**Background**

A rental firm places arc welding cells with fabricators for jobs of weeks or months. It needs a floor-mounted six-axis welding robot arm with its own wire feeder and MIG torch. The arm is craned between sites, stored for long spells and driven by people still learning it. It is a middle-priced machine: cost matters, but a stopped cell costs the firm more.

**Goals**

- Carry 6 kg at the tool flange and 10 kg of feeding equipment on the arm. The wire conduit may be tugged up or down with 200 N.
- Reach at least 950 mm from the waist axis to the wrist's bend axis.
- Turn the three main joints at 150°/s and the three wrist joints at 320°/s or more.
- With feeder and torch fitted, turn the waist ±150° and the torch ±160° about the flange's axis.
- Repeat within ±0.2 mm. Return to within ±0.2 mm at the wrist when set back on its mount.
- Keep its joint positions through 18 months switched off.
- Survive a full-speed run into an end stop without losing a main structural piece.
- Let cables be renewed without opening a geared joint.

**Constraints**

- 300 a year.
- At most 220 kg, with mount, feeder and torch.
- The fixed base, with its sockets, stays within 600 x 450 mm.
- The pedestal has six M12 threads: three rows 175 mm apart, 340 mm across.
- Tool flange to ISO 9409-1-40-4-M6; welding plug to EN 60974-12.
- The cabinet supplies 200 V three-phase for joint motors of 2,750 W in all. Controller and welding supply stay outside the arm.
- Welding at 350 A, 60% duty, with 0.8 to 1.2 mm wire, amid spatter, fume and grinding dust.
- The maker is a machine builder served by a jobbing foundry, which sets at most twelve chills in a mould. Assembly is by hand.

## Design

## What loads the arm

The worst steady case is the arm stretched level. With estimated link masses, the shoulder holds about 30 kg·m x 9.81 = 300 N m and the elbow about 100 N m. At the wrist, 60 N at 0.20 m plus a 3 kg wrist at 0.09 m makes 15 N m.

Hard use adds three cases: a run into a stop, a tug on the conduit, and cables that twist all day.

## Layout

Upper arm 400 mm, elbow offset 130 mm, forearm 490 mm, shoulder 160 mm ahead of the waist. Reach is 160 + 400 + √(130² + 490²) = 1,067 mm.

| Choice | Taken | Alternative and why it loses |
|---|---|---|
| Upper arm | One-sided, on the reducers | A fork's second side must pass outside the shoulder motor, whose cap ends 246 mm from the mid-plane. The single arm ends at 168 mm on its side. |
| Elbow drive | Motor and reducer at the elbow | A motor at the shoulder with a rod saves 6.8 kg x 9.81 x 0.4 m = 27 N m of the shoulder's 412, and adds a linkage |
| Twist drive | 100 W motor inside the wrist | Shafts through the forearm would take the wires' way. The motor costs the bend joint only 0.5 N m. |
| Torch cable | Free arch outside | Its plug takes a 24 mm cable; the roll drive's bore is 17 mm |
| Turret | Ductile iron | An estimated 255 MPa in a shoulder-stop crash is too much for cast aluminium; this iron yields at 320 |

## Six drives against their loads

| Axis | Motor | Reduction | Steady need, N m | Rated / peak, N m | Speed, °/s |
|---|---|---|---|---|---|
| Waist | 750 W | 92/25 x 32.5 | no gravity load | 228 / 685 | 170 |
| Shoulder | 1,000 W | 120 | 300 | 412 / 1,029 | 190 |
| Elbow | 600 W | 120 | 100 | 183 / 550 | 190 |
| Roll | 200 W | 1.6 x 50 | 15 | 33 / 73 | 370 |
| Bend | 100 W | 1.6 x 50 | 15 | 20 / 44 | 375 |
| Twist | 100 W | 50 | 60 N x 75 mm = 4.5 | 11 / 23 | 600 |

The main joints use cycloidal reducers with angular-contact pairs; the wrist uses strain-wave units with crossed rollers. These bearings carry the joints. A second bearing beside one has a ring that can slide, so the two don't fight.

Screws carry torque by friction, helped by dowels at the tool flange and the shoulder and elbow reducers. Eight M8 at the elbow hold 8 x 28 kN x 0.15 x 28 mm = 940 N m against 550. Six M5 on the bend output hold 6 x 6.35 kN x 0.15 x 13.5 mm = 77 N m against 44. Four M4 at the tool flange hold only 4 x 3.9 kN x 0.15 x 8.25 mm = 19 N m against 23; its dowel takes the rest.

## Stops that spare the castings

Urethane buffers stand just past the rated ranges of waist, shoulder and elbow. At the waist they sit on a steel tongue. It bears the drive's peak push, 685 N m / 0.211 m = 3.2 kN, but folds in a full-speed crash: about 107 J over 11 mm, or 10 kN. The tongue's block is renewed with two M10.

The feeder would meet the shoulder with the forearm folded up 116°. It therefore brings its own bolted stop at 108° and a cam that opens the stop circuit from 90°. Programs stay below 85°.

## Cables through moving joints

The trunk is 21 mm thick. It twists in a 52 mm tube at the waist. Couplings and reducers fill the centres of shoulder and elbow, so there it rolls as a U round each barrel's inner tube. A hand hole in each barrel lets the loop be laid and tied with the reducer closed. The wrist's wires pass the hollow roll drive, and the last lead winds in a flat coil beside the bend joint. Nose and twist drive would have to come off to free that lead from its motor, so the wrist body has a lidded opening of 24 x 16 mm at the motor's plugs.

350 A at 60% heats like 350 x √0.6 = 271 A. Twelve 6 mm² leads carry it at 3.8 A/mm². The feeder is live, so a laminate plate and bushes insulate it.

## Pieces, materials and processes at 300 a year

| Pieces | Material | Process and what it asks |
|---|---|---|
| Base | Cast iron | Sand cast, milled; 1.5° draft, 3 mm stock |
| Turret | Ductile iron | Sand cast on two cores; risers feed the thick places, as chills are limited |
| Upper arm, elbow housing, fork, wrist body, side covers, hood | Aluminium A356 | Sand cast; the arm's two reducer seats are bored in one set-up |
| Forearm tube, wrist collar, nose, pulleys | Aluminium 6061-T6 | Turned, then milled or drilled |
| Tool flange, input couplings | 42CrMo4 | Turned |
| Centre gear, pinion | 16MnCr5 | Hobbed, case-hardened |
| Cable tube, guide tube, pivot, motor flanges | C45 | Turned |
| Pedestal, connector, battery, service and motor plates, switch cam, arm covers, wrist lid, hatch lids | S235 | Laser-cut; hatch lids rolled |
| Encoder lid, rating plate | Aluminium 5052-H32 | Laser-cut, anodised |
| Feeder insulator | Phenolic laminate | Sawn, drilled |
| Battery board | FR4 | Etched, placed |
| Feeder bracket, conduit post | S355 | Laser-cut, bent |
| Motor caps, elbow cover | PC-ABS V0 | Moulded; the caps in plain two-plate moulds, the cover with a slide for its window |
| Torch holder, feeder stop | Aluminium 6061-T6 | Milled |
| Waist stop | S235 | Milled |
| Dust rings; slide liners | Felt; PET | Laser-cut; liners rolled warm |
| Lead spool | PA12 | Printed; its hollow, stepped form needs no tool |

Bought: servos with brakes and absolute encoders, reducers, belts, bearings, seals, buffers, feeder, collision sensor and torch.

## Build, move and service

The waist reducer and centre gear go up into the turret, then the cable tube and the base. The waist motor, shoulder, upper arm, elbow and wrist follow, then covers, feeder and torch.

The pedestal plate stays in the cell. Four M16 release the arm, and two M12 eyes lift it. One dowel locates the base; the other sits in a slot, so hole spacing can't jam it. Notches at every joint show its zero. The encoder cells change from the back with the sockets left in place.

## Check against the brief

- **6 kg at the flange:** met by the drives, with its centre up to about 80 mm ahead of the flange; beyond that the bend drive passes its 20 N m. The wrist bearings under this tilting load are to be tested.
- **Feeder and conduit:** met for the weight and single tugs. With the arm stretched level, the 10 kg adds at most 98 N x 0.45 m = 44 N m to the shoulder's 300, of 412. An upward tug, the worse one, puts 200 N x 338 mm / 2,050 mm³ = 33 MPa in the bracket at its first screws and 200 N x 140 mm / 128 mm³ = 219 MPa in the conduit post at its screw holes; both are of S355. Fatigue at the post's holes under repeated tugs must be worked out, and the post thickened if it falls short.
- **Reach:** met, 1,067 mm against 950, also with the feeder on.
- **Speeds:** met, 170°/s against 150 at the slowest main joint and 370°/s against 320 at the slowest wrist joint.
- **Waist ±150°:** met, ±170°.
- **Torch ±160°:** the joint does it, and programs allow ±180°. The cable misses: its tightest bend is an estimated 25 mm against 33 allowed. It is a wear part, and bending up stops at 75° for its sake. Before release the torch must get a swivelling cable inlet for 350 A, at some cost and weight at the flange, and the arch be tried anew until no bend within ±160° is tighter than 33 mm.
- **Repeatability:** to be tested.
- **Return to the mount:** the slot's play gives ±0.01 / 224 x 1,267 = ±0.06 mm; the whole is to be tested.
- **18 months switched off:** met on paper, 2 x 2.6 Ah / (6 x 50 µA) = 17,300 h, about two years.
- **Crash:** to be tested. At the shoulder, 255 against 320 MPa is an estimate with little margin; the turret must be recalculated with the buffers' measured force, and thickened if it would yield. Roll, bend and twist have no buffers and rely on the controller's limits. The buyer is still to be asked whether that will do; if not, they need stops.
- **Cable renewal:** met. The twist motor's two plugs, 23 mm wide side by side, lie behind the wrist's 24 mm opening; they are drawn with long pliers, and the lead comes out through the bend pivot with the drive in place. The two walls beside the opening, 4.5 x 60 mm each, bear the bend drive's peak alone at 44 N m / 5,400 mm³ = 8 MPa. The lid is bedded in sealant on a 3 mm land, like the other covers.
- **Mass:** met by estimate, 193 kg of 220.
- **Craning:** each M12 eye bears 240 kg at 45° to DIN 580, more than the whole arm, but only in the plane of its ring. One ring is drawn crosswise to the other and must be shimmed into line with the sling. The pose that hangs its centre of mass safely below both eyes is still to be worked out.
- **Base:** met, 506 x 400 mm with sockets, of 600 x 450.
- **Pedestal, flange, plug, wire:** met: six holes at 175 and 340 mm; four M6 on a 40 mm circle; an EN 60974-12 plug for 400 A; a feeder for 0.8 to 1.2 mm.
- **Supply:** met, 2,750 W at 200 V.
- **350 A at 60%:** to be tested; 3.8 A/mm² in the arm's leads, 271 A / 50 mm² = 5.4 A/mm² in the torch cable.
- **Spatter, fume and dust:** to be tested.
- **Volume:** not shown; the hours of moulding and assembly for 300 arms must be added up.
- **Twelve chills:** to be tested in the first castings, the turret above all.
- **Cost:** not costed.

Other weak spots: the elbow's cable loop may be laid as tight as 20 mm, where the gas hose wants 30. This stays open: the loop needs a guide that holds it at 30 mm, or the arm a hose made for 20. Until then it is looked at through the hand hole at each service. The shoulder reducer's dowel may need fitting by hand in some arms, unless its holes get closer tolerances. In a few corners the arm would touch its own base; the controller bars them, with limits set before delivery. The model still lacks the swivelling cable inlet with its new arch.

design.py (build123d, millimetres) builds the pieces and their assembly, and ends with product, the parts list, where each made piece names the folder of its shop programs. Its other words: bodies: what moves as one, the first standing still; joins: how the copies of a body hold; joints: a tree, each at 0 in the pose drawn; after: joints that move first; holds_by: the pair that keeps a setting, or hand, or load; stops: copies that meet at the end of a range; couples: gears, screws, belts and cables; springs: their two ends; cables: drawn only; order: each copy with the way it comes from, and how far; show: about six seconds of the product at work; stands: false if it is held, hung or bolted down; mounted: what a wall, door or bench holds; comes_out: pulls right out; carries: the load of its use; yearly: how many are made in a year; spec: the ratings, loads, sizes and flows of such a product; drives: what moves each axis; tools: tool points with their payload; harnesses: wires and cables with their ends, holds and runs, cut to length. Part 1 of 6:

FILE: design.py
"""Six-axis arc welding robot, 6 kg, with wire feeder and MIG torch."""
import math
from bisect import bisect
from collections import defaultdict
from functools import cache
from itertools import accumulate
from typing import NamedTuple

from build123d import *

# In each link's own frame x points forward, y to the left (the side of the motor caps) and z up.

# ---------------------------------------------------------------- axes
SHOULDER_X, SHOULDER_Z = 160, 410
UPPER_ARM, ELBOW_RISE, FOREARM = 400, 130, 490
WRIST_RISE, WRIST_LENGTH = 30, 198
WAIST, LEAN, FOLD, BEND = 5, 16, 22, 52
TORCH_CLOCK = 69
# These are the arm's rated ranges; buffers stand just past those of waist, shoulder and elbow. This feeder would meet the shoulder at an elbow angle of -116, so it comes
# with a cam that holds the stop circuit open from -90 on and with a bolted stop at -108. Programs keep the elbow above -85 and, for the torch cable, bend above -75 and twist within 180 each way
RANGES = {"waist": (-170, 170), "shoulder": (-90, 155), "elbow": (-180, 85), "roll": (-190, 190), "bend": (-110, 130), "twist": (-400, 400)}

# ---------------------------------------------------------------- shop sizes
STOCK, DRAFT, LEAD_IN = 3, 1.5, 0.5  # machining stock and draft of the castings; chamfer at seats and spigots
CORE_PRINT = 20
PLAY = 0.04  # a spigot is this much under its H7 bore
WIDE_PLAY, CLOSE_PLAY = 0.15, 0.02  # the same in the milled seats of the large reducers, and at the pilots that line a motor up with its reducer
PRESS = 0.02  # a bearing's interference
END_FLOAT = 0.5  # where a reducer's own bearing locates a shaft, the second bearing's sliding ring stands this clear of its shoulder
UNIT_GAP = 0.1  # between the parts of a bought unit
PITCH = {3: 0.5, 4: 0.7, 5: 0.8, 6: 1, 8: 1.25, 10: 1.5, 12: 1.75, 16: 2}
CLEAR = {3: 3.4, 4: 4.5, 5: 5.5, 6: 6.6, 8: 9, 10: 11, 12: 13.5, 16: 18}
COUNTERBORE = {3: 6.5, 4: 8, 5: 10, 6: 11, 8: 14, 10: 17.5, 16: 34}
CAP_HEAD = {3: (5.5, 2.5), 4: (7, 3), 5: (8.5, 4), 6: (10, 5), 8: (13, 6), 10: (16, 8), 16: (24, 14)}  # ISO 4762: head, key
WASHERS = {5: (5.3, 10, 1), 6: (6.4, 12, 1.6), 8: (8.4, 16, 1.6), 10: (10.5, 20, 2), 16: (17, 30, 3)}  # ISO 7089
WASHER_SCREWS = {5: 45, 6: 50, 8: 40}  # the lengths of the reducers' screws that carry such a washer, hardened
DRILL_POINT = 140
MARK_W, MARK_DEEP = 3.5, 1.5  # the notches by which each joint is set to zero
PIN_D, PIN_LENGTH, PIN_PROUD = 4, 16, 6  # the dowels that clock forearm, torch holder and torch


# ---------------------------------------------------------------- bought drives
class Ring(NamedTuple):
    """A circle of screws."""
    pcd: float
    count: int
    size: int
    start: float = 0

    def at(self, u=0, v=0):
        return [polar(self.pcd / 2, self.start + k * 360 / self.count, u, v) for k in range(self.count)]


class Servo(NamedTuple):
    """200 V AC servo with a 24 V spring brake and a 17-bit absolute encoder."""
    watts: int
    torque: float  # N m without end; three times that for seconds
    top_rpm: int
    amps: float
    square: float
    pilot: float
    screws: Ring
    flange: float
    stator: float
    brake: float
    encoder: float
    shaft_d: float
    shaft: float
    plug: str
    grams: int


class Cycloid(NamedTuple):
    """Cycloidal reducer with its angular-contact pair; heights count from the carrier's face."""
    rated: int
    ratio: float
    carrier_d: float
    body_d: float
    flange_d: float
    flange: tuple
    length: float
    bore: float
    carrier_screws: Ring
    case_screws: Ring
    grams: int


class StrainWave(NamedTuple):
    """Strain-wave unit with its crossed roller bearing; heights count from the input side."""
    size: int
    flange_d: float
    flange: float
    body_d: float
    body: float
    output_d: float
    length: float
    wave_d: float
    case_screws: Ring
    output_screws: Ring
    grams: int


J1_SERVO = Servo(750, 2.39, 4500, 4.1, 80, 70, Ring(90, 4, 5, 45), 8, 70, 34, 26, 19, 40, "Mini-Fit 2x3", 3100)
J2_SERVO = Servo(1000, 4.77, 4000, 5.6, 110, 95, Ring(130, 4, 8, 45), 14, 68, 32, 28, 19, 40, "Mini-Fit 2x3", 6500)
J3_SERVO = Servo(600, 1.91, 4500, 3.4, 80, 70, Ring(90, 4, 5, 45), 8, 56, 32, 26, 19, 40, "Mini-Fit 2x3", 2800)
J4_SERVO = Servo(200, 0.64, 5000, 1.5, 60, 50, Ring(70, 4, 4, 45), 7, 48, 30, 22, 11, 30, "Micro-Fit 2x3", 1200)
WRIST_SERVO = Servo(100, 0.32, 5000, 1.1, 40, 30, Ring(46, 4, 3, 45), 6, 48, 30, 18, 8, 22, "Micro-Fit 2x3", 620)
J1_GEAR = Cycloid(490, 32.5, 172, 191, 222, (30, 54), 70, 62, Ring(140, 9, 10), Ring(206, 12, 8, 15), 14600)
J2_GEAR = Cycloid(412, 121, 100, 136, 159, (5, 33), 62, 26, Ring(76, 8, 10, 22.5), Ring(147, 12, 6, 15), 6500)
J3_GEAR = Cycloid(245, 121, 80, 112, 133, (5, 31), 56, 26, Ring(56, 8, 8, 22.5), Ring(123, 12, 5, 15), 4000)
J4_GEAR = StrainWave(20, 76, 20, 76, 32, 98, 48, 44, Ring(64, 6, 5), Ring(88, 8, 4, 22.5), 1500)
J5_GEAR = StrainWave(17, 79, 8, 62, 32, 38, 36, 30, Ring(71, 6, 4, 30), Ring(27, 6, 5), 680)
J6_GEAR = StrainWave(17, 62, 10, 62, 27, 36, 28, 28, Ring(54, 4, 4, 30), Ring(16.5, 4, 4, 45), 460)
WAVE_RATIO = 50
CARRIER_PIN, CASE_PIN = (8, 20, 8), (6, 20, 8)  # the dowels of the shoulder and elbow reducers: diameter, length, and how much of it stands in the reducer
PILOT_HIGH, SHAFT_SHOULDER = 3, 5  # every servo's pilot and shaft shoulder
KEY_W, KEY_TOP, KEYWAY_TOP = 6, 12, 12.3  # DIN 6885 on a 19 shaft, from the axis
SHAFT_FLAT = 0.5
SOCKETS = {"Mini-Fit 2x3": (14.2, 10, 9), "Micro-Fit 2x3": (10.3, 7.3, 6), "JST GH 7": (10.4, 4.6, 4)}
CORD, GROOVE_W, GROOVE_DEEP = 2, 2.7, 1.6  # O-rings, squeezed by a fifth
THIN_CORD, THIN_GROOVE_W, THIN_GROOVE_DEEP = 1, 1.35, 0.8
SADDLE_L, SADDLE_W, SADDLE_H, SADDLE_FLOOR = 20, 12, 6, 2  # screw-down mount for cable ties
TRUNK_D = 21  # the harness where it crosses shoulder and elbow


class Buffer(NamedTuple):
    """A urethane cylinder on a steel disc with a stud; it is only ever squeezed along its axis."""
    d: float
    high: float
    stud: int
    stud_length: float
    shore: int


class Stop(NamedTuple):
    """At this angle of the joint, a flat on the upper arm's flank meets a buffer on a cast lug."""
    angle: float
    flat: tuple  # x and z on the arm
    faces: float  # from +x toward +z


WAIST_BUFFER, SHOULDER_BUFFER, ELBOW_BUFFER, FEEDER_BUFFER = Buffer(16, 10, 4, 6, 90), Buffer(50, 25, 10, 16, 90), Buffer(40, 15, 8, 14, 95), Buffer(40, 30, 8, 14, 90)

# ---------------------------------------------------------------- base
PLATE_T, PLATE_X, PLATE_Y = 20, (-275, 205), 200
PLATE_ANCHORS = [(x, y) for x in (-240, -65, 110) for y in (-170, 170)]  # six ISO 10642 M12 hold the plate on the cell's pedestal
FOOT_HALF, FOOT_T, ANCHOR_HALF = 184, 14, 150
DOWEL_D, DOWELS = 10, [(166, 112), (166, -112)]
DOWEL_SLOT, DOWEL_SLOT_R = (DOWEL_D + CLOSE_PLAY, 12), 4.5  # the first dowel locates the base; the second clocks it in a slot that points at the first
DRUM_D, DRUM_TOP, DRUM_WALL = 362, 128, 13
DECK = (61, 76)
CARRIER_Z, CARRIER_RECESS, CARRIER_GRIP, BASE_HOLE_D = 78, 4, 20, 100
BASE_TIE, BASE_TIE_Z = (-10, -105), 63
BOX_BACK, BOX_HALF, BOX_TOP = -262, 128, 116
PORT_HALF, PORT_Z = 104, (18, 102)
PANEL_T, PANEL_Y, BATTERY_PLATE_Y, PANEL_Z = 3, (-37, 122), (-122, -38), (4, 115)
PANEL_SCREWS, BATTERY_PLATE_SCREWS = ([(y, z) for y in ys for z in (10, 109)] for ys in ((-29, 42.5, 114), (-114, -46)))
PANEL_HOLES = {"Power socket": (22, 72, 36), "Signal socket": (76, 78, 28), "Weld terminal": (-16, 36, 20), "Gas inlet": (66, 36, 12)}  # y, z, hole
WELD_FLATS, WELD_LUG, NUT_M10 = 18, 3, (10, 16, 8.4)  # flats keep the weld terminal from turning; the lug's palm under each nut
WELD_PIN, WELD_FACE, WELD_HEXAGON, SHROUD = (13, 20), (22, 8), 13, (31, 36, 36)  # EN 60974-12 pin and contact face; the shroud's bore, outside and length
BOARD_AT, BOARD_SIZE, BOARD_T, BOARD_HOLES, STANDOFF = (-70, 60), (60, 78), 1.6, (50, 68), 15
BOARD_SOCKET, EARTH_AT, EARTH_NUT, EARTH_WASHER = (-11, -29), (94, 32), 4.7, (5.3, 10, 0.6)
CELLS_Y, CELL_PEG = (20, 1), (23.25, -6)  # two AA holders and their pegs
EARTH_LUG = EARTH_WASHER[2] + EARTH_NUT
LUG_R, LUG_HALF, LUG_TOP, LUG_ROOT = 216, 15, 148, 5
STOP_X, STOP_HALF, STOP_HIGH, STOP_FOOT, STOP_SCREWS = (-257, -202), 35, 30, 10, [(-234, -25), (-234, 25)]
TONGUE_X, TONGUE_HALF, TONGUE_Z, STOP_CHANNEL = -245, 8, 13, 26
STOP_CHEEK, STOP_SUNK, WAIST_BUFFER_AT = 16, 8, (-211, 22)
RATING_PLATE_AT, RATING_PLATE, RATING_PLATE_T, RATING_HOLES = (-180, 63), (88, 60), 1, (78, 50)

# ---------------------------------------------------------------- waist drive
MODULE, WHEEL_TEETH, PINION_TEETH, BACKLASH = 1.5, 92, 25, 0.08
PINION_X = -MODULE * (WHEEL_TEETH + PINION_TEETH) / 2
SLEEVE_D, SLEEVE_TOP, WHEEL_SCREWS = 110, 85, Ring(96, 6, 5)
WHEEL_RECESS, WHEEL_FACE, WHEEL_SHOULDER = 2, 15, 19
WHEEL_Z = CARRIER_Z + SLEEVE_TOP - WHEEL_RECESS
WHEEL_BEARING, BEARING_RELIEF, TUBE_SEAL = (70, 90, 10), (85, 1), (58, 72, 8)
GREASE_IN, GREASE_OUT_Y, GREASE_OUT_Z = (-50, 50), -196, 153
PINION_FACE, PINION_LENGTH, PINION_HUB_D = 17, 37, 32
END_WASHER = (6.6, 24, 2)
TUBE_BORE, TUBE_LENGTH, TUBE_SPIGOT, TUBE_FLANGE, TUBE_SCREWS = 52, 128, 12, (88, 5), Ring(76, 4, 4, 45)

# ---------------------------------------------------------------- turret
SKIRT_D, SKIRT_Z, SKIRT_TOP, TURRET_WALL = 398, 132, 205, 8
# z; x from, to; y from, to; fullness; parting
TURRET_ROWS = [(190, -184, 192, -150, 184, 2, 0), (210, -182, 195, -146, 184, 2.1, 0), (240, -158, 203, -105, 177, (2.2, 2.8), 0),
               (268, -105, 214, -66, 162, (2.4, 4), 0), (305, -50, 232, -62, 135, (2.8, 5), 0), (340, -10, 247, -62, 106, (3.2, 5), 0),
               (375, 18, 253, -61, 90, (4, 5), 0), (410, 52, 249, -60, 84, (4, 5), 0), (438, 78, 236, -58, 80, (4, 5), 0)]
GEAR_BOSS_D, GEAR_ROOM_D, PINION_ROOM_D, J1_SEAT_Z = 232, 150, 46, 202
HOOD_Z, HOOD_TOP, HOOD_WALL, HOOD_GRIP, HOOD_CORNER, HOOD_EDGE = 262, 362, 4.5, 20, 26, 10
HOOD = [(-182, 0), (-180, -58), (-25, -58), (-23, 0), (-26, 91), (-179, 91)]
HOOD_RIDGE, HOOD_SLOPE = -106, 40
HOOD_SCREWS = [(-41, 76), (-164, 76), (-165, -43)]
HOOD_OPENING = [(-39, -48), (-39, 52), (-60, 77), (-140, 77), (-164, 52), (-164, -18), (-136, -48)]
EYE_BRIDGE, EYE_Z, EYES = [(-18, 0), (-15, 138), (12, 138), (15, 0), (13, -48), (-16, -48)], 378, [(-2, 124), (-2, -32)]
CHEEK_RIBS, CHEEK_RIB_W, CHEEK_Z = [(-88, 184), (-160, 128)], 20, (180, 243, 261)
MIDDLE_RIB, MIDDLE_RIB_W, BEAD_X, BEAD_Z, BEAD_HIGH = (-124, 148), 10, (-172, -98), (152, 166), 2.5
SERVICE_X, SERVICE_Z, SERVICE_Y, SERVICE_T = (16, 112), (204, 314), 160, 2
SERVICE_SCREWS = [(x, z) for x in (25, 103) for z in (213, 305)]
SERVICE_PLUGS, SERVICE_HOLE = [(76, 284), (48, 254), (80, 246)], 16
TIE_BAR_X, TIE_BAR_Z, TIE_BAR_D, J1_TIE = (56, 90), 300, 12, (-76, 60)


# ---------------------------------------------------------------- shoulder and elbow barrels
class Barrel(NamedTuple):
    """Motor and reducer sit on the two ends of an inner tube; the harness rolls in the ring round that tube."""
    servo: Servo
    gear: Cycloid
    d: float
    face: float
    cap_d: float
    cap_square: float
    cap_end_d: float
    hub_d: float
    ring: tuple
    bore: float
    screw_r: float
    screw: int
    lead_r: float
    loop_r: float
    fixed_tie: float
    moving_tie: float
    hub_room: float
    hatch: float  # the angle of the hand hole, which the loop's bow never passes
    hatch_r: float
    mark: float
    buffer: Buffer
    stops: tuple


J2 = Barrel(J2_SERVO, J2_GEAR, 194, 92, 174, 137, 108, 184, (113, 176), 100, 76, 6, 68, 72, 45, -30, 170, 20, 95, 20,
            SHOULDER_BUFFER, (Stop(-91, (-114, 165), 181), Stop(156, (52, 148), 13)))
J3 = Barrel(J3_SERVO, J3_GEAR, 158, 75, 142, 107, 86, 154, (88, 145), 76, 60, 5, 54, 58, 225, 125, 142, 212, 79.5, 225,
            ELBOW_BUFFER, (Stop(-181, (-102, 285), 168), Stop(85.2, (49.5, 292), -7)))
BARREL_BACK, CARRIER_Y, BARREL_WALL = -65, -93, 12
RING_HAUNCH = 7  # where the ring's floor meets the wall, and at the root of the inner tube, which carries the arm
PORT_Y = {J2: 36, J3: 8}  # where the harness enters each ring
FELT_T, LINER_T, LINER_WRAP, LINER_NOTCH, TUBE_LINER_WRAP = 3.5, 0.5, 250, 100, 358  # dust ring on the rim; slide sheets in the ring, their angles
HATCH_W, HATCH_BACK, HATCH_LAND, HATCH_T, HATCH_ANGLE, HATCH_SCREW_ANGLE = 66, -46, 10, 1.5, 33, 28
BUFFER_Y, LUG_MARGIN, LUG_FOOT = -100, 2, 185
FLANGE_T, FLANGE_SPIGOT, LEAD_HOLE_D, SHAFT_HOLE_D = 12, 12, 16, 30
FLANGE_SCREW_ANGLE, CAP_SCREW_ANGLE, CAP_SCREW_INSET = 15, 32, 7
COUPLING_D, COUPLING_LENGTH, COUPLING_SLIT, COUPLING_GRIP, INPUT_STUB = 36, 64, 2, 6, 28
COUPLING_SCREWS = [(-13, z) for z in (8, 21, 43, 56)]
INPUT_BEARING, INPUT_SEAL, INPUT_TEETH_D, FACE_RING_D = (25, 37, 7), (25, 35, 7), 24, 42  # 6805
CAP_WALL, CAP_FOOT, CAP_END, CAP_LUG_W, WELL_R, MOULD_DRAFT = 3, 22, 14, 50, 4.3, 1
LID_T, LID_SCREWS = 2, Ring(68, 4, 3, 45)

# ---------------------------------------------------------------- upper arm
ARM_FACE, ARM_PARTING, ARM_WALL, HUB_END, HUB_ROOM = -68, -100, 10, 10, 3
ARM_ROWS = [(z, x0, x1, back, -64, (4, 3), ARM_PARTING) for z, x0, x1, back in
            [(0, -87, 87, -160), (45, -100, 84, -161), (90, -110, 69, -161), (140, -116, 56, -160), (180, -117, 49, -159),
             (230, -114, 47, -158), (280, -106, 50, -157), (320, -96, 57, -156), (360, -85, 65, -155), (400, -72, 70, -154)]]
ARM_WINDOWS = [((-64, 8), (128, 252)), ((-20, 14), (273, 310))]
ARM_TUNNELS, TUNNEL_Y = [[(-52, 50), (-22, 104), (22, 104), (22, 50)], [(-21, 302), (-21, 350), (46, 358), (15, 302)]], (-104, -73)
ARM_LID_X, ARM_LID_Z, ARM_LID_SCREWS = (-33, 27), (265, 318), [(-27, 282), (21, 282)]
ARM_COVER_X, ARM_COVER_Z, ARM_COVER_T = (-81, 28), (116, 264), 2
ARM_COVER_EAR = (-57, 182)
ARM_COVER_SCREWS = [*[(x, z) for x in (-73, 20) for z in (148, 232)], ARM_COVER_EAR]
FOOT_COVER_X, FOOT_COVER_Z, FOOT_COVER_SCREWS = (-79, 8), (72, 114), [(-72, 84), (-32, 106)]
SAND_HOLE, SAND_HOLE_D = (-53, 100), 16  # the hollow's foot is blown out and looked into here
ARM_TIES, ARM_EARTH = [(-8, 152), (-8, 228)], (-44, 228)
GREASE_R = 36
SWITCH_ANGLE, SWITCH_R, SWITCH_GAP, SWITCH_LENGTH = -90, 91, 1.2, 30  # the elbow's overrun switch
SWITCH_NUT, SWITCH_NUT_SUNK = (8, 13, 4), 3

# ---------------------------------------------------------------- elbow housing; x along the roll axis
# x; z from, to; -y from, to; fullness; parting. The web's rows rise along z: z; x from, to; y from, to; fullness; parting
ELBOW_ROWS = [(-3, -48, 68, -94, 60, 5, 0), (50, -49, 70, -94, 60, 5, 0), (90, -53, 70, -86, 60, 4, 0), (125, -56, 65, -68, 59, 2.6, 0), (159, -56, 56, -56, 56, 2, 0)]
WEB_ROWS = [(-150, -30, 70, -56, 62, 3.5, 0), (-110, -30, 94, -58, 64, 3.5, 0), (-80, -30, 120, -58, 64, 3, 0), (-55, -30, 148, -56, 62, 2.6, 0), (-47, -30, 152, -54, 60, 2.6, 0)]
NECK, NECK_Y, NECK_TOP = [(-73, -130), (-73, -47), (-10, -47), (-10, -36), (40, -36), (40, -130)], (-62, 70), -50
HUMP, HUMP_HALF = [(-3, 40), (-3, 100), (100, 119), (128, 88), (152, 40)], 45
HUMP_SCREWS = [(94, 78), (77, 102)]  # close the threads for the user's equipment
ROUND_PAD_AT, ROUND_PAD_D, ROUND_PAD_Y = (66, -4), 34, 95
CAM_ANGLES, CAM_W, CAM_T, CAM_Y, CAM_SCREW_ANGLES = (106, 144), 14, 3, -60, (127, 136)  # the overrun switch's cam, its angles from +x toward +z
FEEDER_STOP = Stop(-108, (-88, 340), 165)
BLOCK_X, BLOCK_Z, BLOCK_Y, BLOCK_HIGH, BLOCK_FOOT, BLOCK_SCREW, BLOCK_PIN = (14, 58), (-46, 62), -62.5, 59, 22, (27, -34), (27, 52)  # the feeder stop and its pad
HUMP_ROOM = [(9, 45), (9, 86), (96, 101), (108, 84), (96, 45)]
WEB_ROOM = [(46, -33), (98, -33), (98, -52), (124, -58), (80, -106), (66, -83), (46, -64)]
ELBOW_PORT = [(-63, -108), (-63, -30), (14, -30), (14, -68), (-25, -78)]
ELBOW_LUG = [(90, -74), (138, -84), (152, -48), (152, 6), (120, 6), (109, -42)]
ELBOW_WALL, ELBOW_FRONT, J4_X, J4_WALL, J4_HOLE_D = 7, 156, 112, 10, 52
ELBOW_COVER_ROWS = [(-70, -44, 58, -90, 56, 5, 0), (-40, -47, 64, -93, 59, 5, 0), (0, -48, 68, -94, 60, 5, 0)]
ELBOW_COVER_SCREWS = [(y, z) for y in (-34, 68) for z in (-33, 53)]
MOTOR_WINDOW = [(-58, -12), (-18, -16), (-6, 34), (-58, 34)]
HARNESS_NOTCH = [(-58, 1), (10, -2), (10, 52), (-58, 49)]
BELT_PITCH, BELT_LINE, BELT_T, TOOTH_R, TIP_R = 3, 0.38, 1.2, 1, 0.3  # HTD 3M, its grooves 0.2 wider for a 2 mm cutter
J4_PULLEYS, J4_BELT_TEETH, J4_BELT_W, J4_PULLEY_X, J4_MOTOR_RISE = (48, 30), 75, 9, 53, 10
J5_PULLEYS, J5_BELT_TEETH, J5_BELT_W, J5_PULLEY_Y = (40, 25), 117, 6, -61
PULLEY_RIM, J4_HUB_D, J4_HUB_LENGTH, J4_STUB = 1.5, 40, 45, (30, 32)
J5_STUB, J5_SHOULDER = (10, 12), 3
MOTOR_PLATE_T, J4_PLATE_X, PLATE_SLOT = 5, 44, 3
J4_PLATE = [(-50, -20), (-50, 36), (-20, 40), (-2, 55), (20, 55), (30, 41), (82, 41), (82, -21), (13, -21), (13, 14), (-13, 14), (-13, -20)]  # notched, to come off the harness
J4_PLATE_SCREWS = [(-42, -12), (-40, 28), (8, 47)]
TIE_POST, TIE_POST_LENGTH = (-20, 0), 40
GUIDE_D, GUIDE_BORE, GUIDE_BACK, GUIDE_FLANGE, GUIDE_SCREWS = 20, 17, 49.5, (44, 3), Ring(35, 3, 3)
CIRCLIP, CIRCLIP_GROOVE_X = (19, 24, 1.2), (51.4, 52.7)  # DIN 471 for a 20 shaft
GUIDE_BEARING, PIVOT_BEARING = (20, 32, 7), (25, 37, 7)  # 6804, 6805

# ---------------------------------------------------------------- forearm
FOREARM_WAIST = [(110, 157), (103, 200), (90, 280)]  # diameter, x
ROLL_MARK_R = FOREARM_WAIST[0][0] / 2 - MARK_DEEP
FOREARM_BORE, FORK_X, FORK_SPIGOT, FORK_SCREWS, FORK_GRIP = 48, 280, (56, 4), Ring(72, 4, 6), 14
FORK_PIN = Ring(FORK_SCREWS.pcd, 1, PIN_D, 45)
POCKET_X, POCKET_W, POCKET_FLOOR = (240, 266), 14, 29
FOREARM_PLUG_X, FOREARM_PLUG_ANGLE = 182, 36
FORK_ENDS, FORK_HALF, FORK_CROWN, FORK_GAP = ((358, 52), (FOREARM, 45)), 47, 3, 35  # ends: x, radius
FORK_SLOT = [(385, 68), (408, 5), (418, -25), (425, -68), (555, -68), (555, 68)]
FORK_ROOM = [(312, -15), (312, 15), (339, 23), (345, 43), (382, 43), (398, 0), (410, -42), (345, -43), (339, -23)]
SIDE_COVER_HIGH, SIDE_COVER_WALL, SIDE_COVER_EDGE, SIDE_COVER_GRIP = 24, 4, 15, 8
SIDE_COVER_SCREWS = [(x, s * z) for x, z in ((325, 30), (445, 39)) for s in (-1, 1)]
J5_SEAT_Y, J5_PLATE_Y, J5_WALL_Y, J5_PLATE, J5_PLATE_HOLES = -43, -41, -30, (48, 74), (28, 60)
PIVOT_FLANGE, PIVOT_SPIGOT_D, PIVOT_BORE, PIVOT_SCREWS = (60, 4), 40, 21, Ring(50, 4, 4, 45)
FORK_TIES = [(405, 18), (325, 0)]
PIVOT_MOUTH, PIVOT_FLARE_Y = 38, 36
PIVOT_SEAL, SEAL_GAP = (28, 37, 4), 1  # the gap lies between a seal and its bearing
SPOOL_TUBE, SPOOL_DISC, SPOOL_DRUM, SPOOL_Y, SPOOL_WALL = (16, 19.5), 74, 41, (55.7, 64.5), 1.5  # the spool of the twist lead's coil
SPOOL_FOOT, SPOOL_WINDOW, SPOOL_PEG, SPOOL_PEG_AT = 3, (12, 24), (3, 4), [(-6.5, 0)]
SPOOL_STEP, SPOOL_STEP_Y = 2, (6, 9)  # the tube steps in toward its foot, to stand between the heads of the bend reducer's screws
SPOOL_TIE, SPOOL_GAP = 50, (58, 160)  # the angles of the tie's slot and of the lead's way through the drum

# ---------------------------------------------------------------- wrist; x along the twist axis, from the bend axis
WRIST_ROWS = [(-18, -20, 28, -28, 28, 3, 0), (8, -28, 56, -31, 31, 3, 0), (34, -22, 69, -32, 32, 3, 0), (70, -12, 72, -33, 33, 2.6, 0),
              (100, -12, 73, -39, 39, 2.2, 0), (129, -13, 73, -43, 43, 2, 0)]
WRIST_HUB_D, WRIST_HALF, WRIST_FACE, WRIST_ROOM_D = 78, 33, 126, 55
J5_HEAD_ROOM = 9  # the way of each screw's head to the bend reducer's output; it only nicks the pivot bearing's shoulder
LEAD_LID_AT, LEAD_LID_TILT, LEAD_LID, LEAD_OPENING = (46, -15.2), 18, (34, 30, 1.5), (16, 24, 26)  # under the wrist, where the twist motor's plugs are reached
LEAD_LID_SCREWS = [(-12.5, 8), (12.5, -8)]
COLLAR_D, COLLAR_T, COLLAR_SPIGOT, COLLAR_SCREWS = 86, 8, (59, 4), Ring(75, 4, 4, 45)
J6_MOTOR_X, J6_X = 128, 142
NOSE_D, NOSE_END, NOSE_SCREW_X, FLANGE_SEAL = (72, 62), 191, 180, (30, 42, 7)
TOOL_D, TOOL_T, TOOL_RECESS, TOOL_SCREWS, TOOL_PIN = 50, 11, (25, 8), Ring(40, 4, 6, 45), 6  # ISO 9409-1-40-4-M6
TOOL_PILOT, TOOL_HEADS, FLANGE_PIN, FLANGE_PIN_AT = 6, 5, 3, [(-10, 0)]  # a tool's spigot; the room of the screws' heads under it

# ---------------------------------------------------------------- torch; z from the tool flange
SENSOR_D, SENSOR_LENGTH, SENSOR_GRIP, HOLDER_SCREWS = 62, 54, 12, Ring(44, 4, 5)
HOLDER_T, TORCH_X, TORCH_D, CLAMP_D, CLAMP_EAR, CLAMP_SLIT, CLAMP_SCREW_X = 20, 75, 30, 48, (114, 13), 2, 104
HOLDER_PINS, TORCH_PIN_AT = Ring(52, 2, PIN_D, 110), [(TORCH_X - 24, 0)]
DIAMOND_D, DIAMOND_LAND, DIAMOND_WIDE = PIN_D - CLOSE_PLAY, 1, 3.2  # the head of the holder's second pin, which only clocks it on the sensor
TORCH_BODY, NECK_D, NECK_BEND_Z, NECK_ANGLE, NECK_R, NECK_END = (44, 135), 17, 170, 38, 80, 42
NOZZLE_D, NOZZLE_LENGTH, INLET_ANGLE, INLET_LENGTH = 24, 62, 38, 26
TORCH_CABLE_SAG = 10
SENSOR_TAIL = [(250, 20, 188), (220, 8, 187), (150, -12, 184), (104, -16, 182), (82, -14, 168)]  # the control cores' way back along the feeder
TORCH_CABLE = [(856, -41, 848), (995, -98, 757), (1074, -69, 691), (1096, -22, 629), (1053, 18, 570), (962, 55, 514), (877, 68, 456)]

# ---------------------------------------------------------------- feeder; x along the wire
FEEDER_TILT, PAD_Z, PAD_T = 10, 96, 13
BRACKET_X, BRACKET_Y, BRACKET_T, BRACKET_LEG, BEND_R = (-172, 90), (-62, 80), 5, 28, 7.5
BRACKET_SCREWS = [(x, y) for x in (56, 80) for y in (-28, 0)]
WELD_HOLE, SERVICES_HOLE = (105, 22, 25), (36, -14, 20)  # x, y, hole
INSULATOR_X, INSULATOR_Y, INSULATOR_T, FEEDER_SCREWS = (-44, 84), (8, 68), 6, [(-30, 59), (66, 59)]
BUSH_BORE, BUSH_D, BUSH_LENGTH, BUSH_COLLAR, BUSH_HOLE = 6.2, 8, 10.5, (15, 4), 8.2  # the feeder is live: bushes sleeve its screws through bracket and insulator
CRASH_SOCKET_AT, CRASH_SOCKET, CRASH_SOCKET_SCREWS, CRASH_GRIP, CRASH_MOUTH = (70, -14), (34, 12, 12), [(-12, 0), (-4, 0)], 8, (8, 0, 20)
FUSE_AT, FUSE_HOLDER, FUSE_EARS, FUSE_SCREWS = (80, 204), (40, 16, 14), (10, 34, 3), [(0, -12.5), (0, 12.5)]
FUSE_TERMINALS = [(FUSE_HOLDER[0] / 2, side * 4, 9) for side in (-1, 1)]  # in, out
FEEDER_PLATE, FEEDER_Y = [(-42, 107), (86, 107), (112, 168), (112, 246), (-42, 246)], (10, 22)
WIRE_Y, WIRE_Z, ROLL_D, ROLL_X, ROLL_TEETH = 36, 188, 40, (-2, 68), 40
KNOB_X, KNOB_Z, LEVER_X, LEVER_Z = (-34, 104), (257, 272), (27, 43), (232, 246)
KNOB_PIVOT_Z, GUIDE_SCREW_Z, FRAME_HEADS_Y = 216, 179, 48
SPRING_WIRE, SPRING_D, SPRING_COILS, SPRING_FREE, LEVER_LIFT = 1.8, 13, 5, 22, 3  # 15 N/mm: 130 N on an empty roll, 180 N on wire of 1.2
METER_AT, METER_D = (-124, 219), 56
CONDUIT_X, CONDUIT_Z, CONDUIT_POST_W, CONDUIT_FOOT = -170, WIRE_Z, 44, 40
GAS_HOSE = [(164, -50, 30), (196, -40, 20), (226, -24, 32), (238, -4, 60), (230, 16, 94), (211, 28, 128)]
VALVE_AT, VALVE_SIZE, HOSE_TIE, HUMP_TIE, HUMP_TIE_Y = (-90, -28), (44, 26, 22), (2, -41), (116, 78), 2 - HUMP_HALF


# ================================================================ sculpted bodies
def section(x, y0, y1, z0, z1, n, mid, slope, side):
    """The outline across X at x: y0 to y1 wide at height mid, z0 to z1 high. n: 2 an ellipse, 3 full, 6 nearly square; (above, below) if they differ. Both halves lean in from mid by slope, the draft."""
    y, half, edges = (y0 + y1) / 2, (y1 - y0) / 2, []
    for high, power in zip((z1 - mid, z0 - mid), n if isinstance(n, tuple) else (n, n)):
        if abs(high) < 1e-6:
            edges.append(Edge.make_line((x, y1, mid), (x, y0, mid)))
            continue
        lean = min(slope * abs(high), 0.6 * half)
        turns = [k * math.pi / 400 for k in range(401)]
        rise = [abs(math.sin(t)) ** (2 / power) if 0 < k < 400 else 0 for k, t in enumerate(turns)]
        fine = [Vector(x, y + (half - lean * r) * math.copysign(abs(math.cos(t)) ** (2 / power), math.cos(t)), mid + high * r) for t, r in zip(turns, rise)]
        run = [0, *accumulate((b - a).length for a, b in zip(fine, fine[1:]))]
        spots = [(bisect(run, s := run[-1] * k / 12) - 1, s) for k in range(1, 12)]
        points = [fine[0], *(fine[i] + (fine[i + 1] - fine[i]) * ((s - run[i]) / (run[i + 1] - run[i])) for i, s in spots), fine[-1]]
        ways = [Vector(0, -lean, way * high).normalized() * (run[-1] / 12) for way in (1, -1)]
        edges.append(Edge.make_spline(points, ways, parameters=list(range(13)), scale=False))
    return Wire([edges[side < 0], Edge.make_line((x, y0, mid), (x, y1, mid))] if side else edges)


def rounded(s, depth, how):
    """Rows that close the end s over depth: a "dome", a barrel about "y" or "z" (which narrows at its tip, for draft), or "flat" with an edge of that radius."""
    x, y0, y1, z0, z1, n, mid = s
    y, out = (y0 + y1) / 2, []
    for f in (0.12, 0.2, 0.3, 0.4, 0.5, 0.6, 0.7, 0.8, 0.87, 0.93, 0.97, 0.99, 1):
        fy, fz = {"dome": (f, f), "y": (1, f), "z": (f, 1 - (1 - f) ** 4 * 1.3), "flat": (1, 1)}[how]
        edge = abs(depth) * (1 - f) * (how == "flat")
        out.append((x + depth * (1 - math.sqrt(1 - f * f)), y + (y0 - y) * fy + edge, y + (y1 - y) * fy - edge, mid + (z0 - mid) * fz + edge, mid + (z1 - mid) * fz - edge, n, mid))
    return out


def even(rows):
    """Rows at even steps, on curves that pass through the given ones and never overshoot them: a loft through uneven sections bulges."""
    flat = [(*r[:5], *(r[5] if isinstance(r[5], tuple) else (r[5], r[5])), r[6]) for r in rows]
    steps = [math.hypot(b[0] - a[0], max(abs(v - u) for u, v in zip(a[1:5], b[1:5]))) for a, b in zip(flat, flat[1:])]
    rates = [[(v - u) / h for u, v in zip(a, b)] for a, b, h in zip(flat, flat[1:], steps)]
    slopes = [rates[0], *([2 * p * q / (p + q) if p * q > 0 else 0 for p, q in zip(a, b)] for a, b in zip(rates, rates[1:])), rates[-1]]
    out, count = [], min(max(round(sum(steps) / 15), 20), 40)
    for i in range(count):
        s, k = i * sum(steps) / (count - 1), 0
        while k < len(steps) - 1 and s > steps[k]:
            s, k = s - steps[k], k + 1
        t, h = s / steps[k], steps[k]
        r = [(1 + 2 * t) * (1 - t) ** 2 * a + t * (1 - t) ** 2 * h * p + t * t * (3 - 2 * t) * b + t * t * (t - 1) * h * q for a, b, p, q in zip(flat[k], flat[k + 1], slopes[k], slopes[k + 1])]
        out.append((*r[:5], (r[5], r[6]), r[7]))
    return out


def laid(rows, wall, start, end, past):
    rows = [(*r[:5], r[5] if len(r) > 5 else 2.5, r[6] if len(r) > 6 else (r[3] + r[4]) / 2) for r in rows]
    if wall:
        slope = lambda k, i: (rows[min(k + 1, len(rows) - 1)][i] - rows[max(k - 1, 0)][i]) / (rows[min(k + 1, len(rows) - 1)][0] - rows[max(k - 1, 0)][0])
        rows = [(r[0], *(r[i] + wall * math.hypot(1, slope(k, i)) * (1 if i % 2 else -1) for i in range(1, 5)), *r[5:]) for k, r in enumerate(rows)]
    for way, how in ((1, start), (-1, end)):
        first, rest = (rows[0], rows[1:]) if way > 0 else (rows[-1], rows[-2::-1])
        first = (first[0] + way * (wall if how else -past * bool(wall)), *first[1:])
        rows = ((rounded(first, way * max(how[0] - wall, 1), how[1]) if how else [first]) + rest)[::way]
    return even(rows)


def body(rows, wall=0.0, start=None, end=None, side=0, past=1.0, draft=1.5, at=Plane.XY):
    """A smooth solid along X through rows (x, y0, y1, z0, z1, n, mid); n and mid may be left off; mid = z0 (a flat bottom) is for solid bodies with square or dome ends only.
    start, end: (depth, "dome", "y", "z" or "flat") closes that end inside the first or last x, round or with an edge radius, and the next row lies further in than depth; None cuts it square and leaves it open.
    With wall: the room inside, which runs past an open end. side: 1 or -1 gives only what lies above or below mid; a room then reaches 1 past it, so that a half shell is the one less the other. at: where X, Y and Z lie."""
    rows = [(*r[:6], r[6] - side * bool(wall)) for r in laid(rows, wall, start, end, past)]
    near = [(rows[max(k - 1, 0)], rows[min(k + 1, len(rows) - 1)]) for k in range(len(rows))]
    steep = [min(math.hypot(1, max(abs(b[1] - a[1]), abs(b[2] - a[2])) / (b[0] - a[0])), 4) for a, b in near]
    return Solid.make_loft([at * section(*r, math.tan(math.radians(draft)) * s, side) for r, s in zip(rows, steep)])


UPRIGHT = Plane((0, 0, 0), x_dir=(0, 0, 1), z_dir=(0, 1, 0))  # for rows that rise along z
LENGTHWISE = Plane.XZ  # for rows that run along x


# ================================================================ work planes and features
def top(z=0):
    return Plane((0, 0, z), (1, 0, 0), (0, 0, 1))


def under(z=0):
    return Plane((0, 0, z), (1, 0, 0), (0, 0, -1))


def left(y=0):
    return Plane((0, y, 0), (1, 0, 0), (0, 1, 0))


def right(y=0):
    return Plane((0, y, 0), (1, 0, 0), (0, -1, 0))


def front(x=0):
    return Plane((x, 0, 0), (0, 1, 0), (1, 0, 0))


def back(x=0):
    return Plane((x, 0, 0), (0, 1, 0), (-1, 0, 0))


CENTRE = ((0, 0),)


def spots(plane, points):
    """Points are (x, y), (x, z) or (y, z), from whichever side the plane is seen."""
    way = math.copysign(1, sum(plane.y_dir))
    return [(u, way * v) for u, v in points]


def centred(plane, point):
    return Plane(plane.from_local_coords(spots(plane, [point])[0]), plane.x_dir, plane.z_dir)


def polar(radius, angle, u=0, v=0):
    return u + radius * math.cos(math.radians(angle)), v + radius * math.sin(math.radians(angle))


def span(us, vs, grow=0):
    return [(us[0] - grow, vs[0] - grow), (us[1] + grow, vs[0] - grow), (us[1] + grow, vs[1] + grow), (us[0] - grow, vs[1] + grow)]


def about(point, wide, high):
    return span((point[0] - wide / 2, point[0] + wide / 2), (point[1] - high / 2, point[1] + high / 2))


def outline(plane, corners, radius=0):
    points = spots(plane, corners)
    if sum(a[0] * b[1] - a[1] * b[0] for a, b in zip(points, points[1:] + points[:1])) < 0:
        points.reverse()
    with BuildSketch(plane) as sketch:
        Polygon(*points, align=None)
        if radius:
            fillet(sketch.vertices(), radius)
    return sketch.sketch


def link_outline(plane, first, second):
    """Two circles (u, radius) and the tangents between them."""
    (a, ra), (b, rb) = first, second
    angle = math.degrees(math.acos((ra - rb) / (b - a)))
    with BuildSketch(plane) as sketch:
        with BuildLine():
            ThreePointArc(polar(ra, angle, a), (a - ra, 0), polar(ra, -angle, a))
            Line(polar(ra, -angle, a), polar(rb, -angle, b))
            ThreePointArc(polar(rb, -angle, b), (b + rb, 0), polar(rb, angle, b))
            Line(polar(rb, angle, b), polar(ra, angle, a))
        make_face()
    return sketch.sketch


def gear_outline(plane, module, teeth):
    """Involute teeth, 20 degrees, the first on the x axis."""
    pitch_r, pressure = module * teeth / 2, math.radians(20)
    base_r, root_r, tip_r = pitch_r * math.cos(pressure), pitch_r - 1.25 * module, pitch_r + module
    involute = lambda r: math.tan(a := math.acos(base_r / r)) - a
    half = lambda r: math.degrees((math.pi * module / 2 - BACKLASH) / (2 * pitch_r) + involute(pitch_r) - involute(max(r, base_r)))
    radii = [root_r + (tip_r - root_r) * k / 4 for k in range(5)]
    with BuildSketch(plane) as sketch:
        with BuildLine():
            with BuildLine(mode=Mode.PRIVATE) as tooth:
                Spline(*[polar(r, -half(r)) for r in radii])
                ThreePointArc(polar(tip_r, -half(tip_r)), (tip_r, 0), polar(tip_r, half(tip_r)))
                Spline(*[polar(r, half(r)) for r in reversed(radii)])
                ThreePointArc(polar(root_r, half(root_r)), polar(root_r, 180 / teeth), polar(root_r, 360 / teeth - half(root_r)))
            add([edge.rotate(Axis.Z, k * 360 / teeth) for k in range(teeth) for edge in tooth.edges()])
        make_face()
    return sketch.sketch


def pad(plane, corners, height, radius=0, draft=0, mode=Mode.ADD):
    extrude(outline(plane, corners, radius), height, dir=plane.z_dir, taper=draft, mode=mode)


def boss(plane, d, height, at=CENTRE, mode=Mode.ADD):
    with BuildSketch(plane) as sketch:
        with Locations(*spots(plane, at)):
            Circle(d / 2)
    extrude(sketch.sketch, height, dir=plane.z_dir, mode=mode)


def sink(plane, d, depth, at=CENTRE):
    boss(plane, d, -depth, at, Mode.SUBTRACT)


def broken(profile):
    """A profile of (diameter, height) or (diameter, height, chamfer), with its chamfers drawn out."""
    points = []
    for before, (d, z, *size), after in zip(profile[-1:] + profile[:-1], profile, profile[1:] + profile[:1]):
        for other in (before, after) if size else ():
            share = size[0] / math.hypot((other[0] - d) / 2, other[1] - z)
            points.append((d + (other[0] - d) * share, z + (other[1] - z) * share))
        points += [] if size else [(d, z)]
    return points


def turned(profile, plane=Plane.XY, at=(0, 0), mode=Mode.ADD):
    """Revolves a closed profile about the plane's normal."""
    plane = centred(plane, at)
    with BuildSketch(Plane(plane.origin, plane.x_dir, -plane.y_dir)) as sketch:
        Polygon(*[(d / 2, z) for d, z in broken(profile)], align=None)
    revolve(sketch.sketch, Axis(plane.origin, plane.z_dir), mode=mode)


def drawn(corners, ys, radius=0, edge=0):
    """An outline in x and z, drafted both ways from the parting."""
    with BuildPart(mode=Mode.PRIVATE) as block:
        pad(right(), corners, -ys[0], radius, DRAFT)
        pad(left(), corners, ys[1], radius, DRAFT)
        if edge:
            ends = block.faces().sort_by(Axis.Y)
            fillet(ends[0].edges() + ends[-1].edges(), edge)
    return block.part


def drafted(d, length):
    return d - 2 * abs(length) * math.tan(math.radians(DRAFT))


def drum(d, ys, at, parting=0, mode=Mode.ADD):
    """A barrel along y, drafted both ways from the parting."""
    turned([(0, ys[0]), (drafted(d, ys[0] - parting), ys[0]), (d, parting), (drafted(d, ys[1] - parting), ys[1]), (0, ys[1])], left(), at, mode)


class Seat(NamedTuple):
    """A milled face or pocket: all that stands on the plane within the outline is cut away."""
    name: str
    plane: Plane
    corners: list
    height: float = STOCK + 1
    radius: float = 0
    fit: bool = False  # its flanks are finished to size


class Bore(NamedTuple):
    """A round seat below the plane."""
    name: str
    plane: Plane
    d: float
    depth: float
    at: tuple = (0, 0)
    fit: bool = False  # H7, with a lead-in
    island: float = 0  # the diameter that is left standing in its middle


class Holes(NamedTuple):
    """Drilled holes below the plane, with a thread or a counterbore (diameter, height above the plane)."""
    name: str
    plane: Plane
    at: list
    d: float
    depth: float
    thread: tuple = ()  # size, pitch, length
    counterbore: tuple = ()
    reamed: bool = False
    countersink: float = 0


def tapped(name, plane, at, size, length=0, pitch=0, counterbore=()):
    pitch = pitch or PITCH[size]
    length = length or 2 * size + 2
    return Holes(name, plane, at, round(size - pitch, 2), length + 3 * pitch, (size, pitch, length), counterbore)


def tapped_through(name, plane, at, size, wall, pitch=0, counterbore=()):
    return tapped(name, plane, at, size, wall + 2.5 * (pitch or PITCH[size]), pitch, counterbore)


def cleared(name, plane, at, size, grip, sunk=0, seat_d=0):
    """Clearance holes for screws whose heads bear on the plane."""
    return Holes(name, plane, at, CLEAR[size], grip + 0.5, counterbore=(seat_d or COUNTERBORE[size], sunk) if sunk else ())


def deep_cleared(name, plane, at, size, grip, sunk, seat_d=0):
    """The same, drilled from the far side: at the foot of a deep well, or where the piece lies on that side."""
    far = Plane(plane.origin - plane.z_dir * grip, plane.x_dir, -plane.z_dir)
    return [Holes(name, far, at, CLEAR[size], grip + 0.5), Holes(name, plane, at, CLEAR[size], 0, counterbore=(seat_d or COUNTERBORE[size], sunk))]


def zero_mark(plane, at, angle, radii, height):
    """A notch that points at a joint's axis. The notches of its two links stand in line at the joint's zero."""
    return Seat("zero mark", plane, [polar(side, angle + 90, *polar(r, angle, *at)) for r, side in span(radii, (-MARK_W / 2, MARK_W / 2))], height, MARK_W / 2 - 0.05)


def point_length(d):
    return d / 2 / math.tan(math.radians(DRILL_POINT / 2))

def machine(features):
    """Cuts the features from the piece that is being built."""
    for f in features:
        if isinstance(f, Seat):
            pad(f.plane, f.corners, f.height, f.radius, mode=Mode.SUBTRACT)
        elif isinstance(f, Bore):
            mouth = [(f.d, -LEAD_IN), (f.d + 2 * LEAD_IN, 0)] if f.fit else [(f.d, 0)]
            turned([(f.island, -f.depth), (f.d, -f.depth), *mouth, (f.island, 0)], f.plane, f.at, Mode.SUBTRACT)
        else:
            profile = [(0, -f.depth - point_length(f.d)), (f.d, -f.depth)]
            profile += [(f.d, -f.thread[2]), (f.thread[0], -f.thread[2]), (f.thread[0], 0)] if f.thread else [(f.d, (f.d - f.countersink) / 2), (f.countersink, 0)] if f.countersink else [(f.d, 0)]
            profile += [(f.counterbore[0], 0), f.counterbore, (0, f.counterbore[1])] if f.counterbore else [(0, 0)]
            with BuildPart(mode=Mode.PRIVATE) as hole:
                turned(profile)
            add([centred(f.plane, p).location * hole.part for p in f.at], mode=Mode.SUBTRACT)


# ================================================================ base
ANCHORS = about((0, 0), 2 * ANCHOR_HALF, 2 * ANCHOR_HALF)
PLATE_CUTS = [tapped_through("anchor threads", top(), ANCHORS, 16, PLATE_T), Holes("dowel holes", top(), DOWELS, DOWEL_D, PLATE_T + 2, reamed=True),
              Holes("pedestal screws", top(), PLATE_ANCHORS, CLEAR[12], PLATE_T + 1, countersink=28)]


def pedestal_blank():
    with BuildPart() as plate:
        pad(under(), span(PLATE_X, (-PLATE_Y, PLATE_Y)), PLATE_T, 8)
    return plate.part


def finished(blank, features, *cores):
    """A casting or blank, less its cores, machined."""
    with BuildPart() as piece:
        add(blank)
        for core in cores:
            add(core, mode=Mode.SUBTRACT)
        machine(features)
    return piece.part


def make_pedestal_plate():
    return finished(pedestal_blank(), PLATE_CUTS)


@cache
def base_skin():
    well_d, seat_top = DRUM_D - 2 * DRUM_WALL - 4, CARRIER_Z + CARRIER_RECESS + STOCK
    with BuildPart() as skin:
        pad(top(-STOCK), about((0, 0), 2 * FOOT_HALF, 2 * FOOT_HALF), STOCK + FOOT_T + 2, 20, DRAFT)
        pad(top(-STOCK), span((BOX_BACK - 2 * STOCK, -90), (-BOX_HALF, BOX_HALF)), STOCK + BOX_TOP, 6, DRAFT)
        fillet(skin.edges().group_by(Axis.Z)[-1], 2)
        pad(top(BOX_TOP), span((STOP_X[0] - 3, STOP_X[1] + 1), (-STOP_HALF - STOP_CHEEK, STOP_HALF + STOP_CHEEK)), STOP_Z + STOP_SUNK - BOX_TOP, 4, DRAFT)
        turned([(0, 0), (DRUM_D, 0), (drafted(DRUM_D, DRUM_TOP), DRUM_TOP, 2), (0, DRUM_TOP)])
        turned([(0, seat_top), (188, seat_top), (194, DECK[1]), (drafted(well_d, 60), DECK[1], 4), (well_d, DRUM_TOP), (0, DRUM_TOP)], mode=Mode.SUBTRACT)
    return skin.part


@cache
def base_core():
    """The harness room under the deck and in the rear box."""
    room_d, boss_z = DRUM_D - 2 * DRUM_WALL, CARRIER_Z - CARRIER_GRIP - 2
    with BuildPart() as core:
        pad(back(-100), span((-PORT_HALF, PORT_HALF), PORT_Z), 180, 8)
        boss(top(DECK[0]), DRUM_D - 2, DRUM_TOP, mode=Mode.SUBTRACT)
        turned([(0, -25), (drafted(room_d, 44), -25), (room_d, -STOCK), (room_d - 4, DECK[0], 4), (180, DECK[0]), (170, boss_z), (BASE_HOLE_D, boss_z, 6),
                (drafted(BASE_HOLE_D, 50), 105), (0, 105)])
        for angle in range(45, 360, 90):
            pad(Plane((0, 0, 0), (*polar(1, angle), 0), (*polar(1, angle - 90), 0)).offset(-5),
                [(86, DECK[0] + 1), (86, boss_z), (room_d / 2 + 1, 12), (room_d / 2 + 1, DECK[0] + 1)], 10, mode=Mode.SUBTRACT)
        pad(top(-STOCK), span((BOX_BACK - 45, BOX_BACK - 1.5), (-PORT_HALF - 6, PORT_HALF + 6)), STOCK + PORT_Z[1] + 4, draft=DRAFT)
    return core.part


STOP_Z, WAIST_MARK = BOX_TOP + 2, 205
BOX_SIDE = centred(Plane(Pos(0, BOX_HALF, -STOCK) * Rot(DRAFT - 90, 0, 0)), RATING_PLATE_AT)
RATING_SCREWS = about((0, 0), *RATING_HOLES)
BASE_JIG_CUTS = [tapped("rating plate", BOX_SIDE, RATING_SCREWS, 3)]
BASE_CUTS = [
    Seat("foot", under(), span((BOX_BACK - 10, FOOT_HALF), (-FOOT_HALF, FOOT_HALF), 8), 2 * STOCK),
    cleared("carrier screws", under(CARRIER_Z - CARRIER_GRIP), J1_GEAR.carrier_screws.at(), 10, CARRIER_GRIP, 4),
    Holes("dowel hole", under(), DOWELS[:1], DOWEL_D, FOOT_T + 4, reamed=True),
    Seat("dowel slot", under(FOOT_T + 4), about(DOWELS[1], *DOWEL_SLOT), FOOT_T + 4, DOWEL_SLOT_R, fit=True),
    tapped("tie mount", under(BASE_TIE_Z), [BASE_TIE], 4, 8, counterbore=(24, 2)),
    Seat("reducer boss", top(CARRIER_Z + CARRIER_RECESS), about((0, 0), 200, 200), radius=60),
    Bore("carrier seat", top(CARRIER_Z + CARRIER_RECESS), J1_GEAR.carrier_d, CARRIER_RECESS, fit=True),
    Seat("stop slot", top(STOP_Z), span((STOP_X[0] - 12, STOP_X[1] + 10), (-STOP_HALF - 0.1, STOP_HALF + 0.1)), STOP_SUNK + 1, 8.5),
    zero_mark(top(BOX_TOP - MARK_DEEP), (0, 0), WAIST_MARK, (SKIRT_D / 2 - 2, SKIRT_D / 2 + 16), MARK_DEEP + 1),
    tapped("stop screws", top(STOP_Z), STOP_SCREWS, 10, 20),
    *deep_cleared("anchor holes", top(FOOT_T), ANCHORS, 16, FOOT_T, 3),
    Seat("connector face", back(BOX_BACK), span((-BOX_HALF, BOX_HALF), (0, BOX_TOP), 4), 2 * STOCK + 1),
    tapped("plate screws", back(BOX_BACK), PANEL_SCREWS + BATTERY_PLATE_SCREWS, 5),
]


def make_base():
    return finished(base_skin(), BASE_CUTS + BASE_JIG_CUTS, base_core())


def make_rating_plate():
    with BuildPart() as plate:
        pad(top(), about((0, 0), *RATING_PLATE), RATING_PLATE_T, 3)
        sink(top(RATING_PLATE_T), CLEAR[3], RATING_PLATE_T, RATING_SCREWS)
    return plate.part


# The stop's feet sit in the base's slot, and its tongue stands free between them. The tongue bears the drive's peak of 3.2 kN without a set. In a crash at full speed (107 J)
# it folds at 8 to 12 kN over 11 mm, which puts 60 MPa on the turret's lug, and the stop is then renewed.
STOP_CUTS = [Seat("channel", under(TONGUE_Z), span((TONGUE_X, STOP_X[1] + 8), (-STOP_CHANNEL / 2, STOP_CHANNEL / 2)), TONGUE_Z, 6.2),
             *[Seat("foot", top(STOP_FOOT), span((TONGUE_X, STOP_X[1] + 8), (s * TONGUE_HALF, s * (STOP_HALF + 7))), STOP_HIGH - STOP_FOOT, 6.2) for s in (-1, 1)],
             cleared("screws", top(STOP_FOOT), STOP_SCREWS, 10, STOP_FOOT)]
STOP_JIG_CUTS = [tapped_through("buffers", left(TONGUE_HALF), [WAIST_BUFFER_AT], WAIST_BUFFER.stud, 2 * TONGUE_HALF)]


def stop_blank():
    with BuildPart() as block:
        pad(top(), span(STOP_X, (-STOP_HALF, STOP_HALF)), STOP_HIGH)
    return block.part


def make_waist_stop():
    return finished(stop_blank(), STOP_CUTS + STOP_JIG_CUTS)


BOARD_POSTS = about(BOARD_AT, *BOARD_HOLES)


def beside_flats(at, across):
    return [about((at[0] + side * (across / 2 + 1), at[1]), 2, 12) for side in (-1, 1)]


def make_connector_plate():
    with BuildPart() as plate:
        pad(top(), span(PANEL_Y, PANEL_Z), PANEL_T, 5)
        sink(top(PANEL_T), CLEAR[5], PANEL_T, [*PANEL_SCREWS, EARTH_AT])
        for y, z, d in PANEL_HOLES.values():
            sink(top(PANEL_T), d + 0.4, PANEL_T, [(y, z)])
        for corners in beside_flats(PANEL_HOLES["Weld terminal"], WELD_FLATS + 0.4):
            pad(top(), corners, PANEL_T)
    return plate.part


def make_battery_plate():
    """Comes off with the board on it, so that the cells are changed with the sockets left in place."""
    with BuildPart() as plate:
        pad(top(), span(BATTERY_PLATE_Y, PANEL_Z), PANEL_T, 5)
        sink(top(PANEL_T), CLEAR[5], PANEL_T, BATTERY_PLATE_SCREWS)
        sink(top(PANEL_T), CLEAR[3], PANEL_T, BOARD_POSTS)
    return plate.part


def make_battery_board():
    with BuildPart() as board:
        pad(top(), about((0, 0), *BOARD_SIZE), BOARD_T)
        sink(top(BOARD_T), 3.2, BOARD_T, about((0, 0), *BOARD_HOLES))
        sink(top(BOARD_T), 2.6, BOARD_T, [(s * CELL_PEG[0], y + s * CELL_PEG[1]) for y in CELLS_Y for s in (-1, 1)])
    return board.part


# ================================================================ waist drive
def turned_piece(profile, features=()):
    with BuildPart() as piece:
        turned(profile)
        machine(features)
    return piece.part


def grooved(d, groove):
    floor, z0, z1 = groove
    return [(d, z0), (floor, z0), (floor, z1), (d, z1)]


TUBE_GROOVE = (J1_GEAR.bore - 2 * GROOVE_DEEP, (TUBE_SPIGOT - GROOVE_W) / 2, (TUBE_SPIGOT + GROOVE_W) / 2)
CABLE_TUBE = [(TUBE_BORE, -TUBE_FLANGE[1], 2), (TUBE_FLANGE[0], -TUBE_FLANGE[1], LEAD_IN), (TUBE_FLANGE[0], 0), (J1_GEAR.bore - PLAY, 0), *grooved(J1_GEAR.bore - PLAY, TUBE_GROOVE),
              (J1_GEAR.bore - PLAY, TUBE_SPIGOT, LEAD_IN), (TUBE_SEAL[0], TUBE_SPIGOT), (TUBE_SEAL[0], TUBE_LENGTH, 1), (TUBE_BORE, TUBE_LENGTH, 1)]
CABLE_TUBE_CUTS = [cleared("flange screws", under(-TUBE_FLANGE[1]), TUBE_SCREWS.at(), 4, TUBE_FLANGE[1])]


def make_cable_tube():
    return turned_piece(CABLE_TUBE, CABLE_TUBE_CUTS)


WHEEL_TIP, PINION_TIP = MODULE * (WHEEL_TEETH + 2), MODULE * (PINION_TEETH + 2)
WHEEL_SEAT, WHEEL_TOP, WHEEL_GRIP = WHEEL_BEARING[0] + PRESS, WHEEL_SHOULDER + WHEEL_BEARING[2] - 1, 7
CENTRE_GEAR = [(J1_GEAR.bore, WHEEL_RECESS), (SLEEVE_D, WHEEL_RECESS), (SLEEVE_D, 0, LEAD_IN), (WHEEL_TIP, 0), (WHEEL_TIP, WHEEL_FACE), (WHEEL_BEARING[0] + 5, WHEEL_FACE),
               (WHEEL_BEARING[0] + 5, WHEEL_SHOULDER), (WHEEL_SEAT, WHEEL_SHOULDER), (WHEEL_SEAT, WHEEL_TOP, LEAD_IN), (J1_GEAR.bore, WHEEL_TOP, LEAD_IN)]
CENTRE_GEAR_CUTS = [cleared("sleeve screws", top(WHEEL_RECESS + WHEEL_GRIP), WHEEL_SCREWS.at(), 5, WHEEL_GRIP, WHEEL_FACE - WHEEL_RECESS - WHEEL_GRIP)]


def cut_teeth(teeth, face):
    with BuildSketch() as gaps:
        Circle(MODULE * teeth)
        add(gear_outline(top(), MODULE, teeth), mode=Mode.SUBTRACT)
    extrude(gaps.sketch, face, mode=Mode.SUBTRACT)


def make_centre_gear():
    with BuildPart() as gear:
        turned(CENTRE_GEAR)
        machine(CENTRE_GEAR_CUTS)
        cut_teeth(WHEEL_TEETH, WHEEL_FACE)
    return gear.part


def cut_keyway(length):
    pad(top(), span((0, KEYWAY_TOP), (-KEY_W / 2, KEY_W / 2)), length, mode=Mode.SUBTRACT)


PINION = [(J1_SERVO.shaft_d, 0, LEAD_IN), (PINION_TIP, 0), (PINION_TIP, PINION_FACE), (PINION_HUB_D, PINION_FACE), (PINION_HUB_D, PINION_LENGTH, LEAD_IN), (J1_SERVO.shaft_d, PINION_LENGTH, LEAD_IN)]
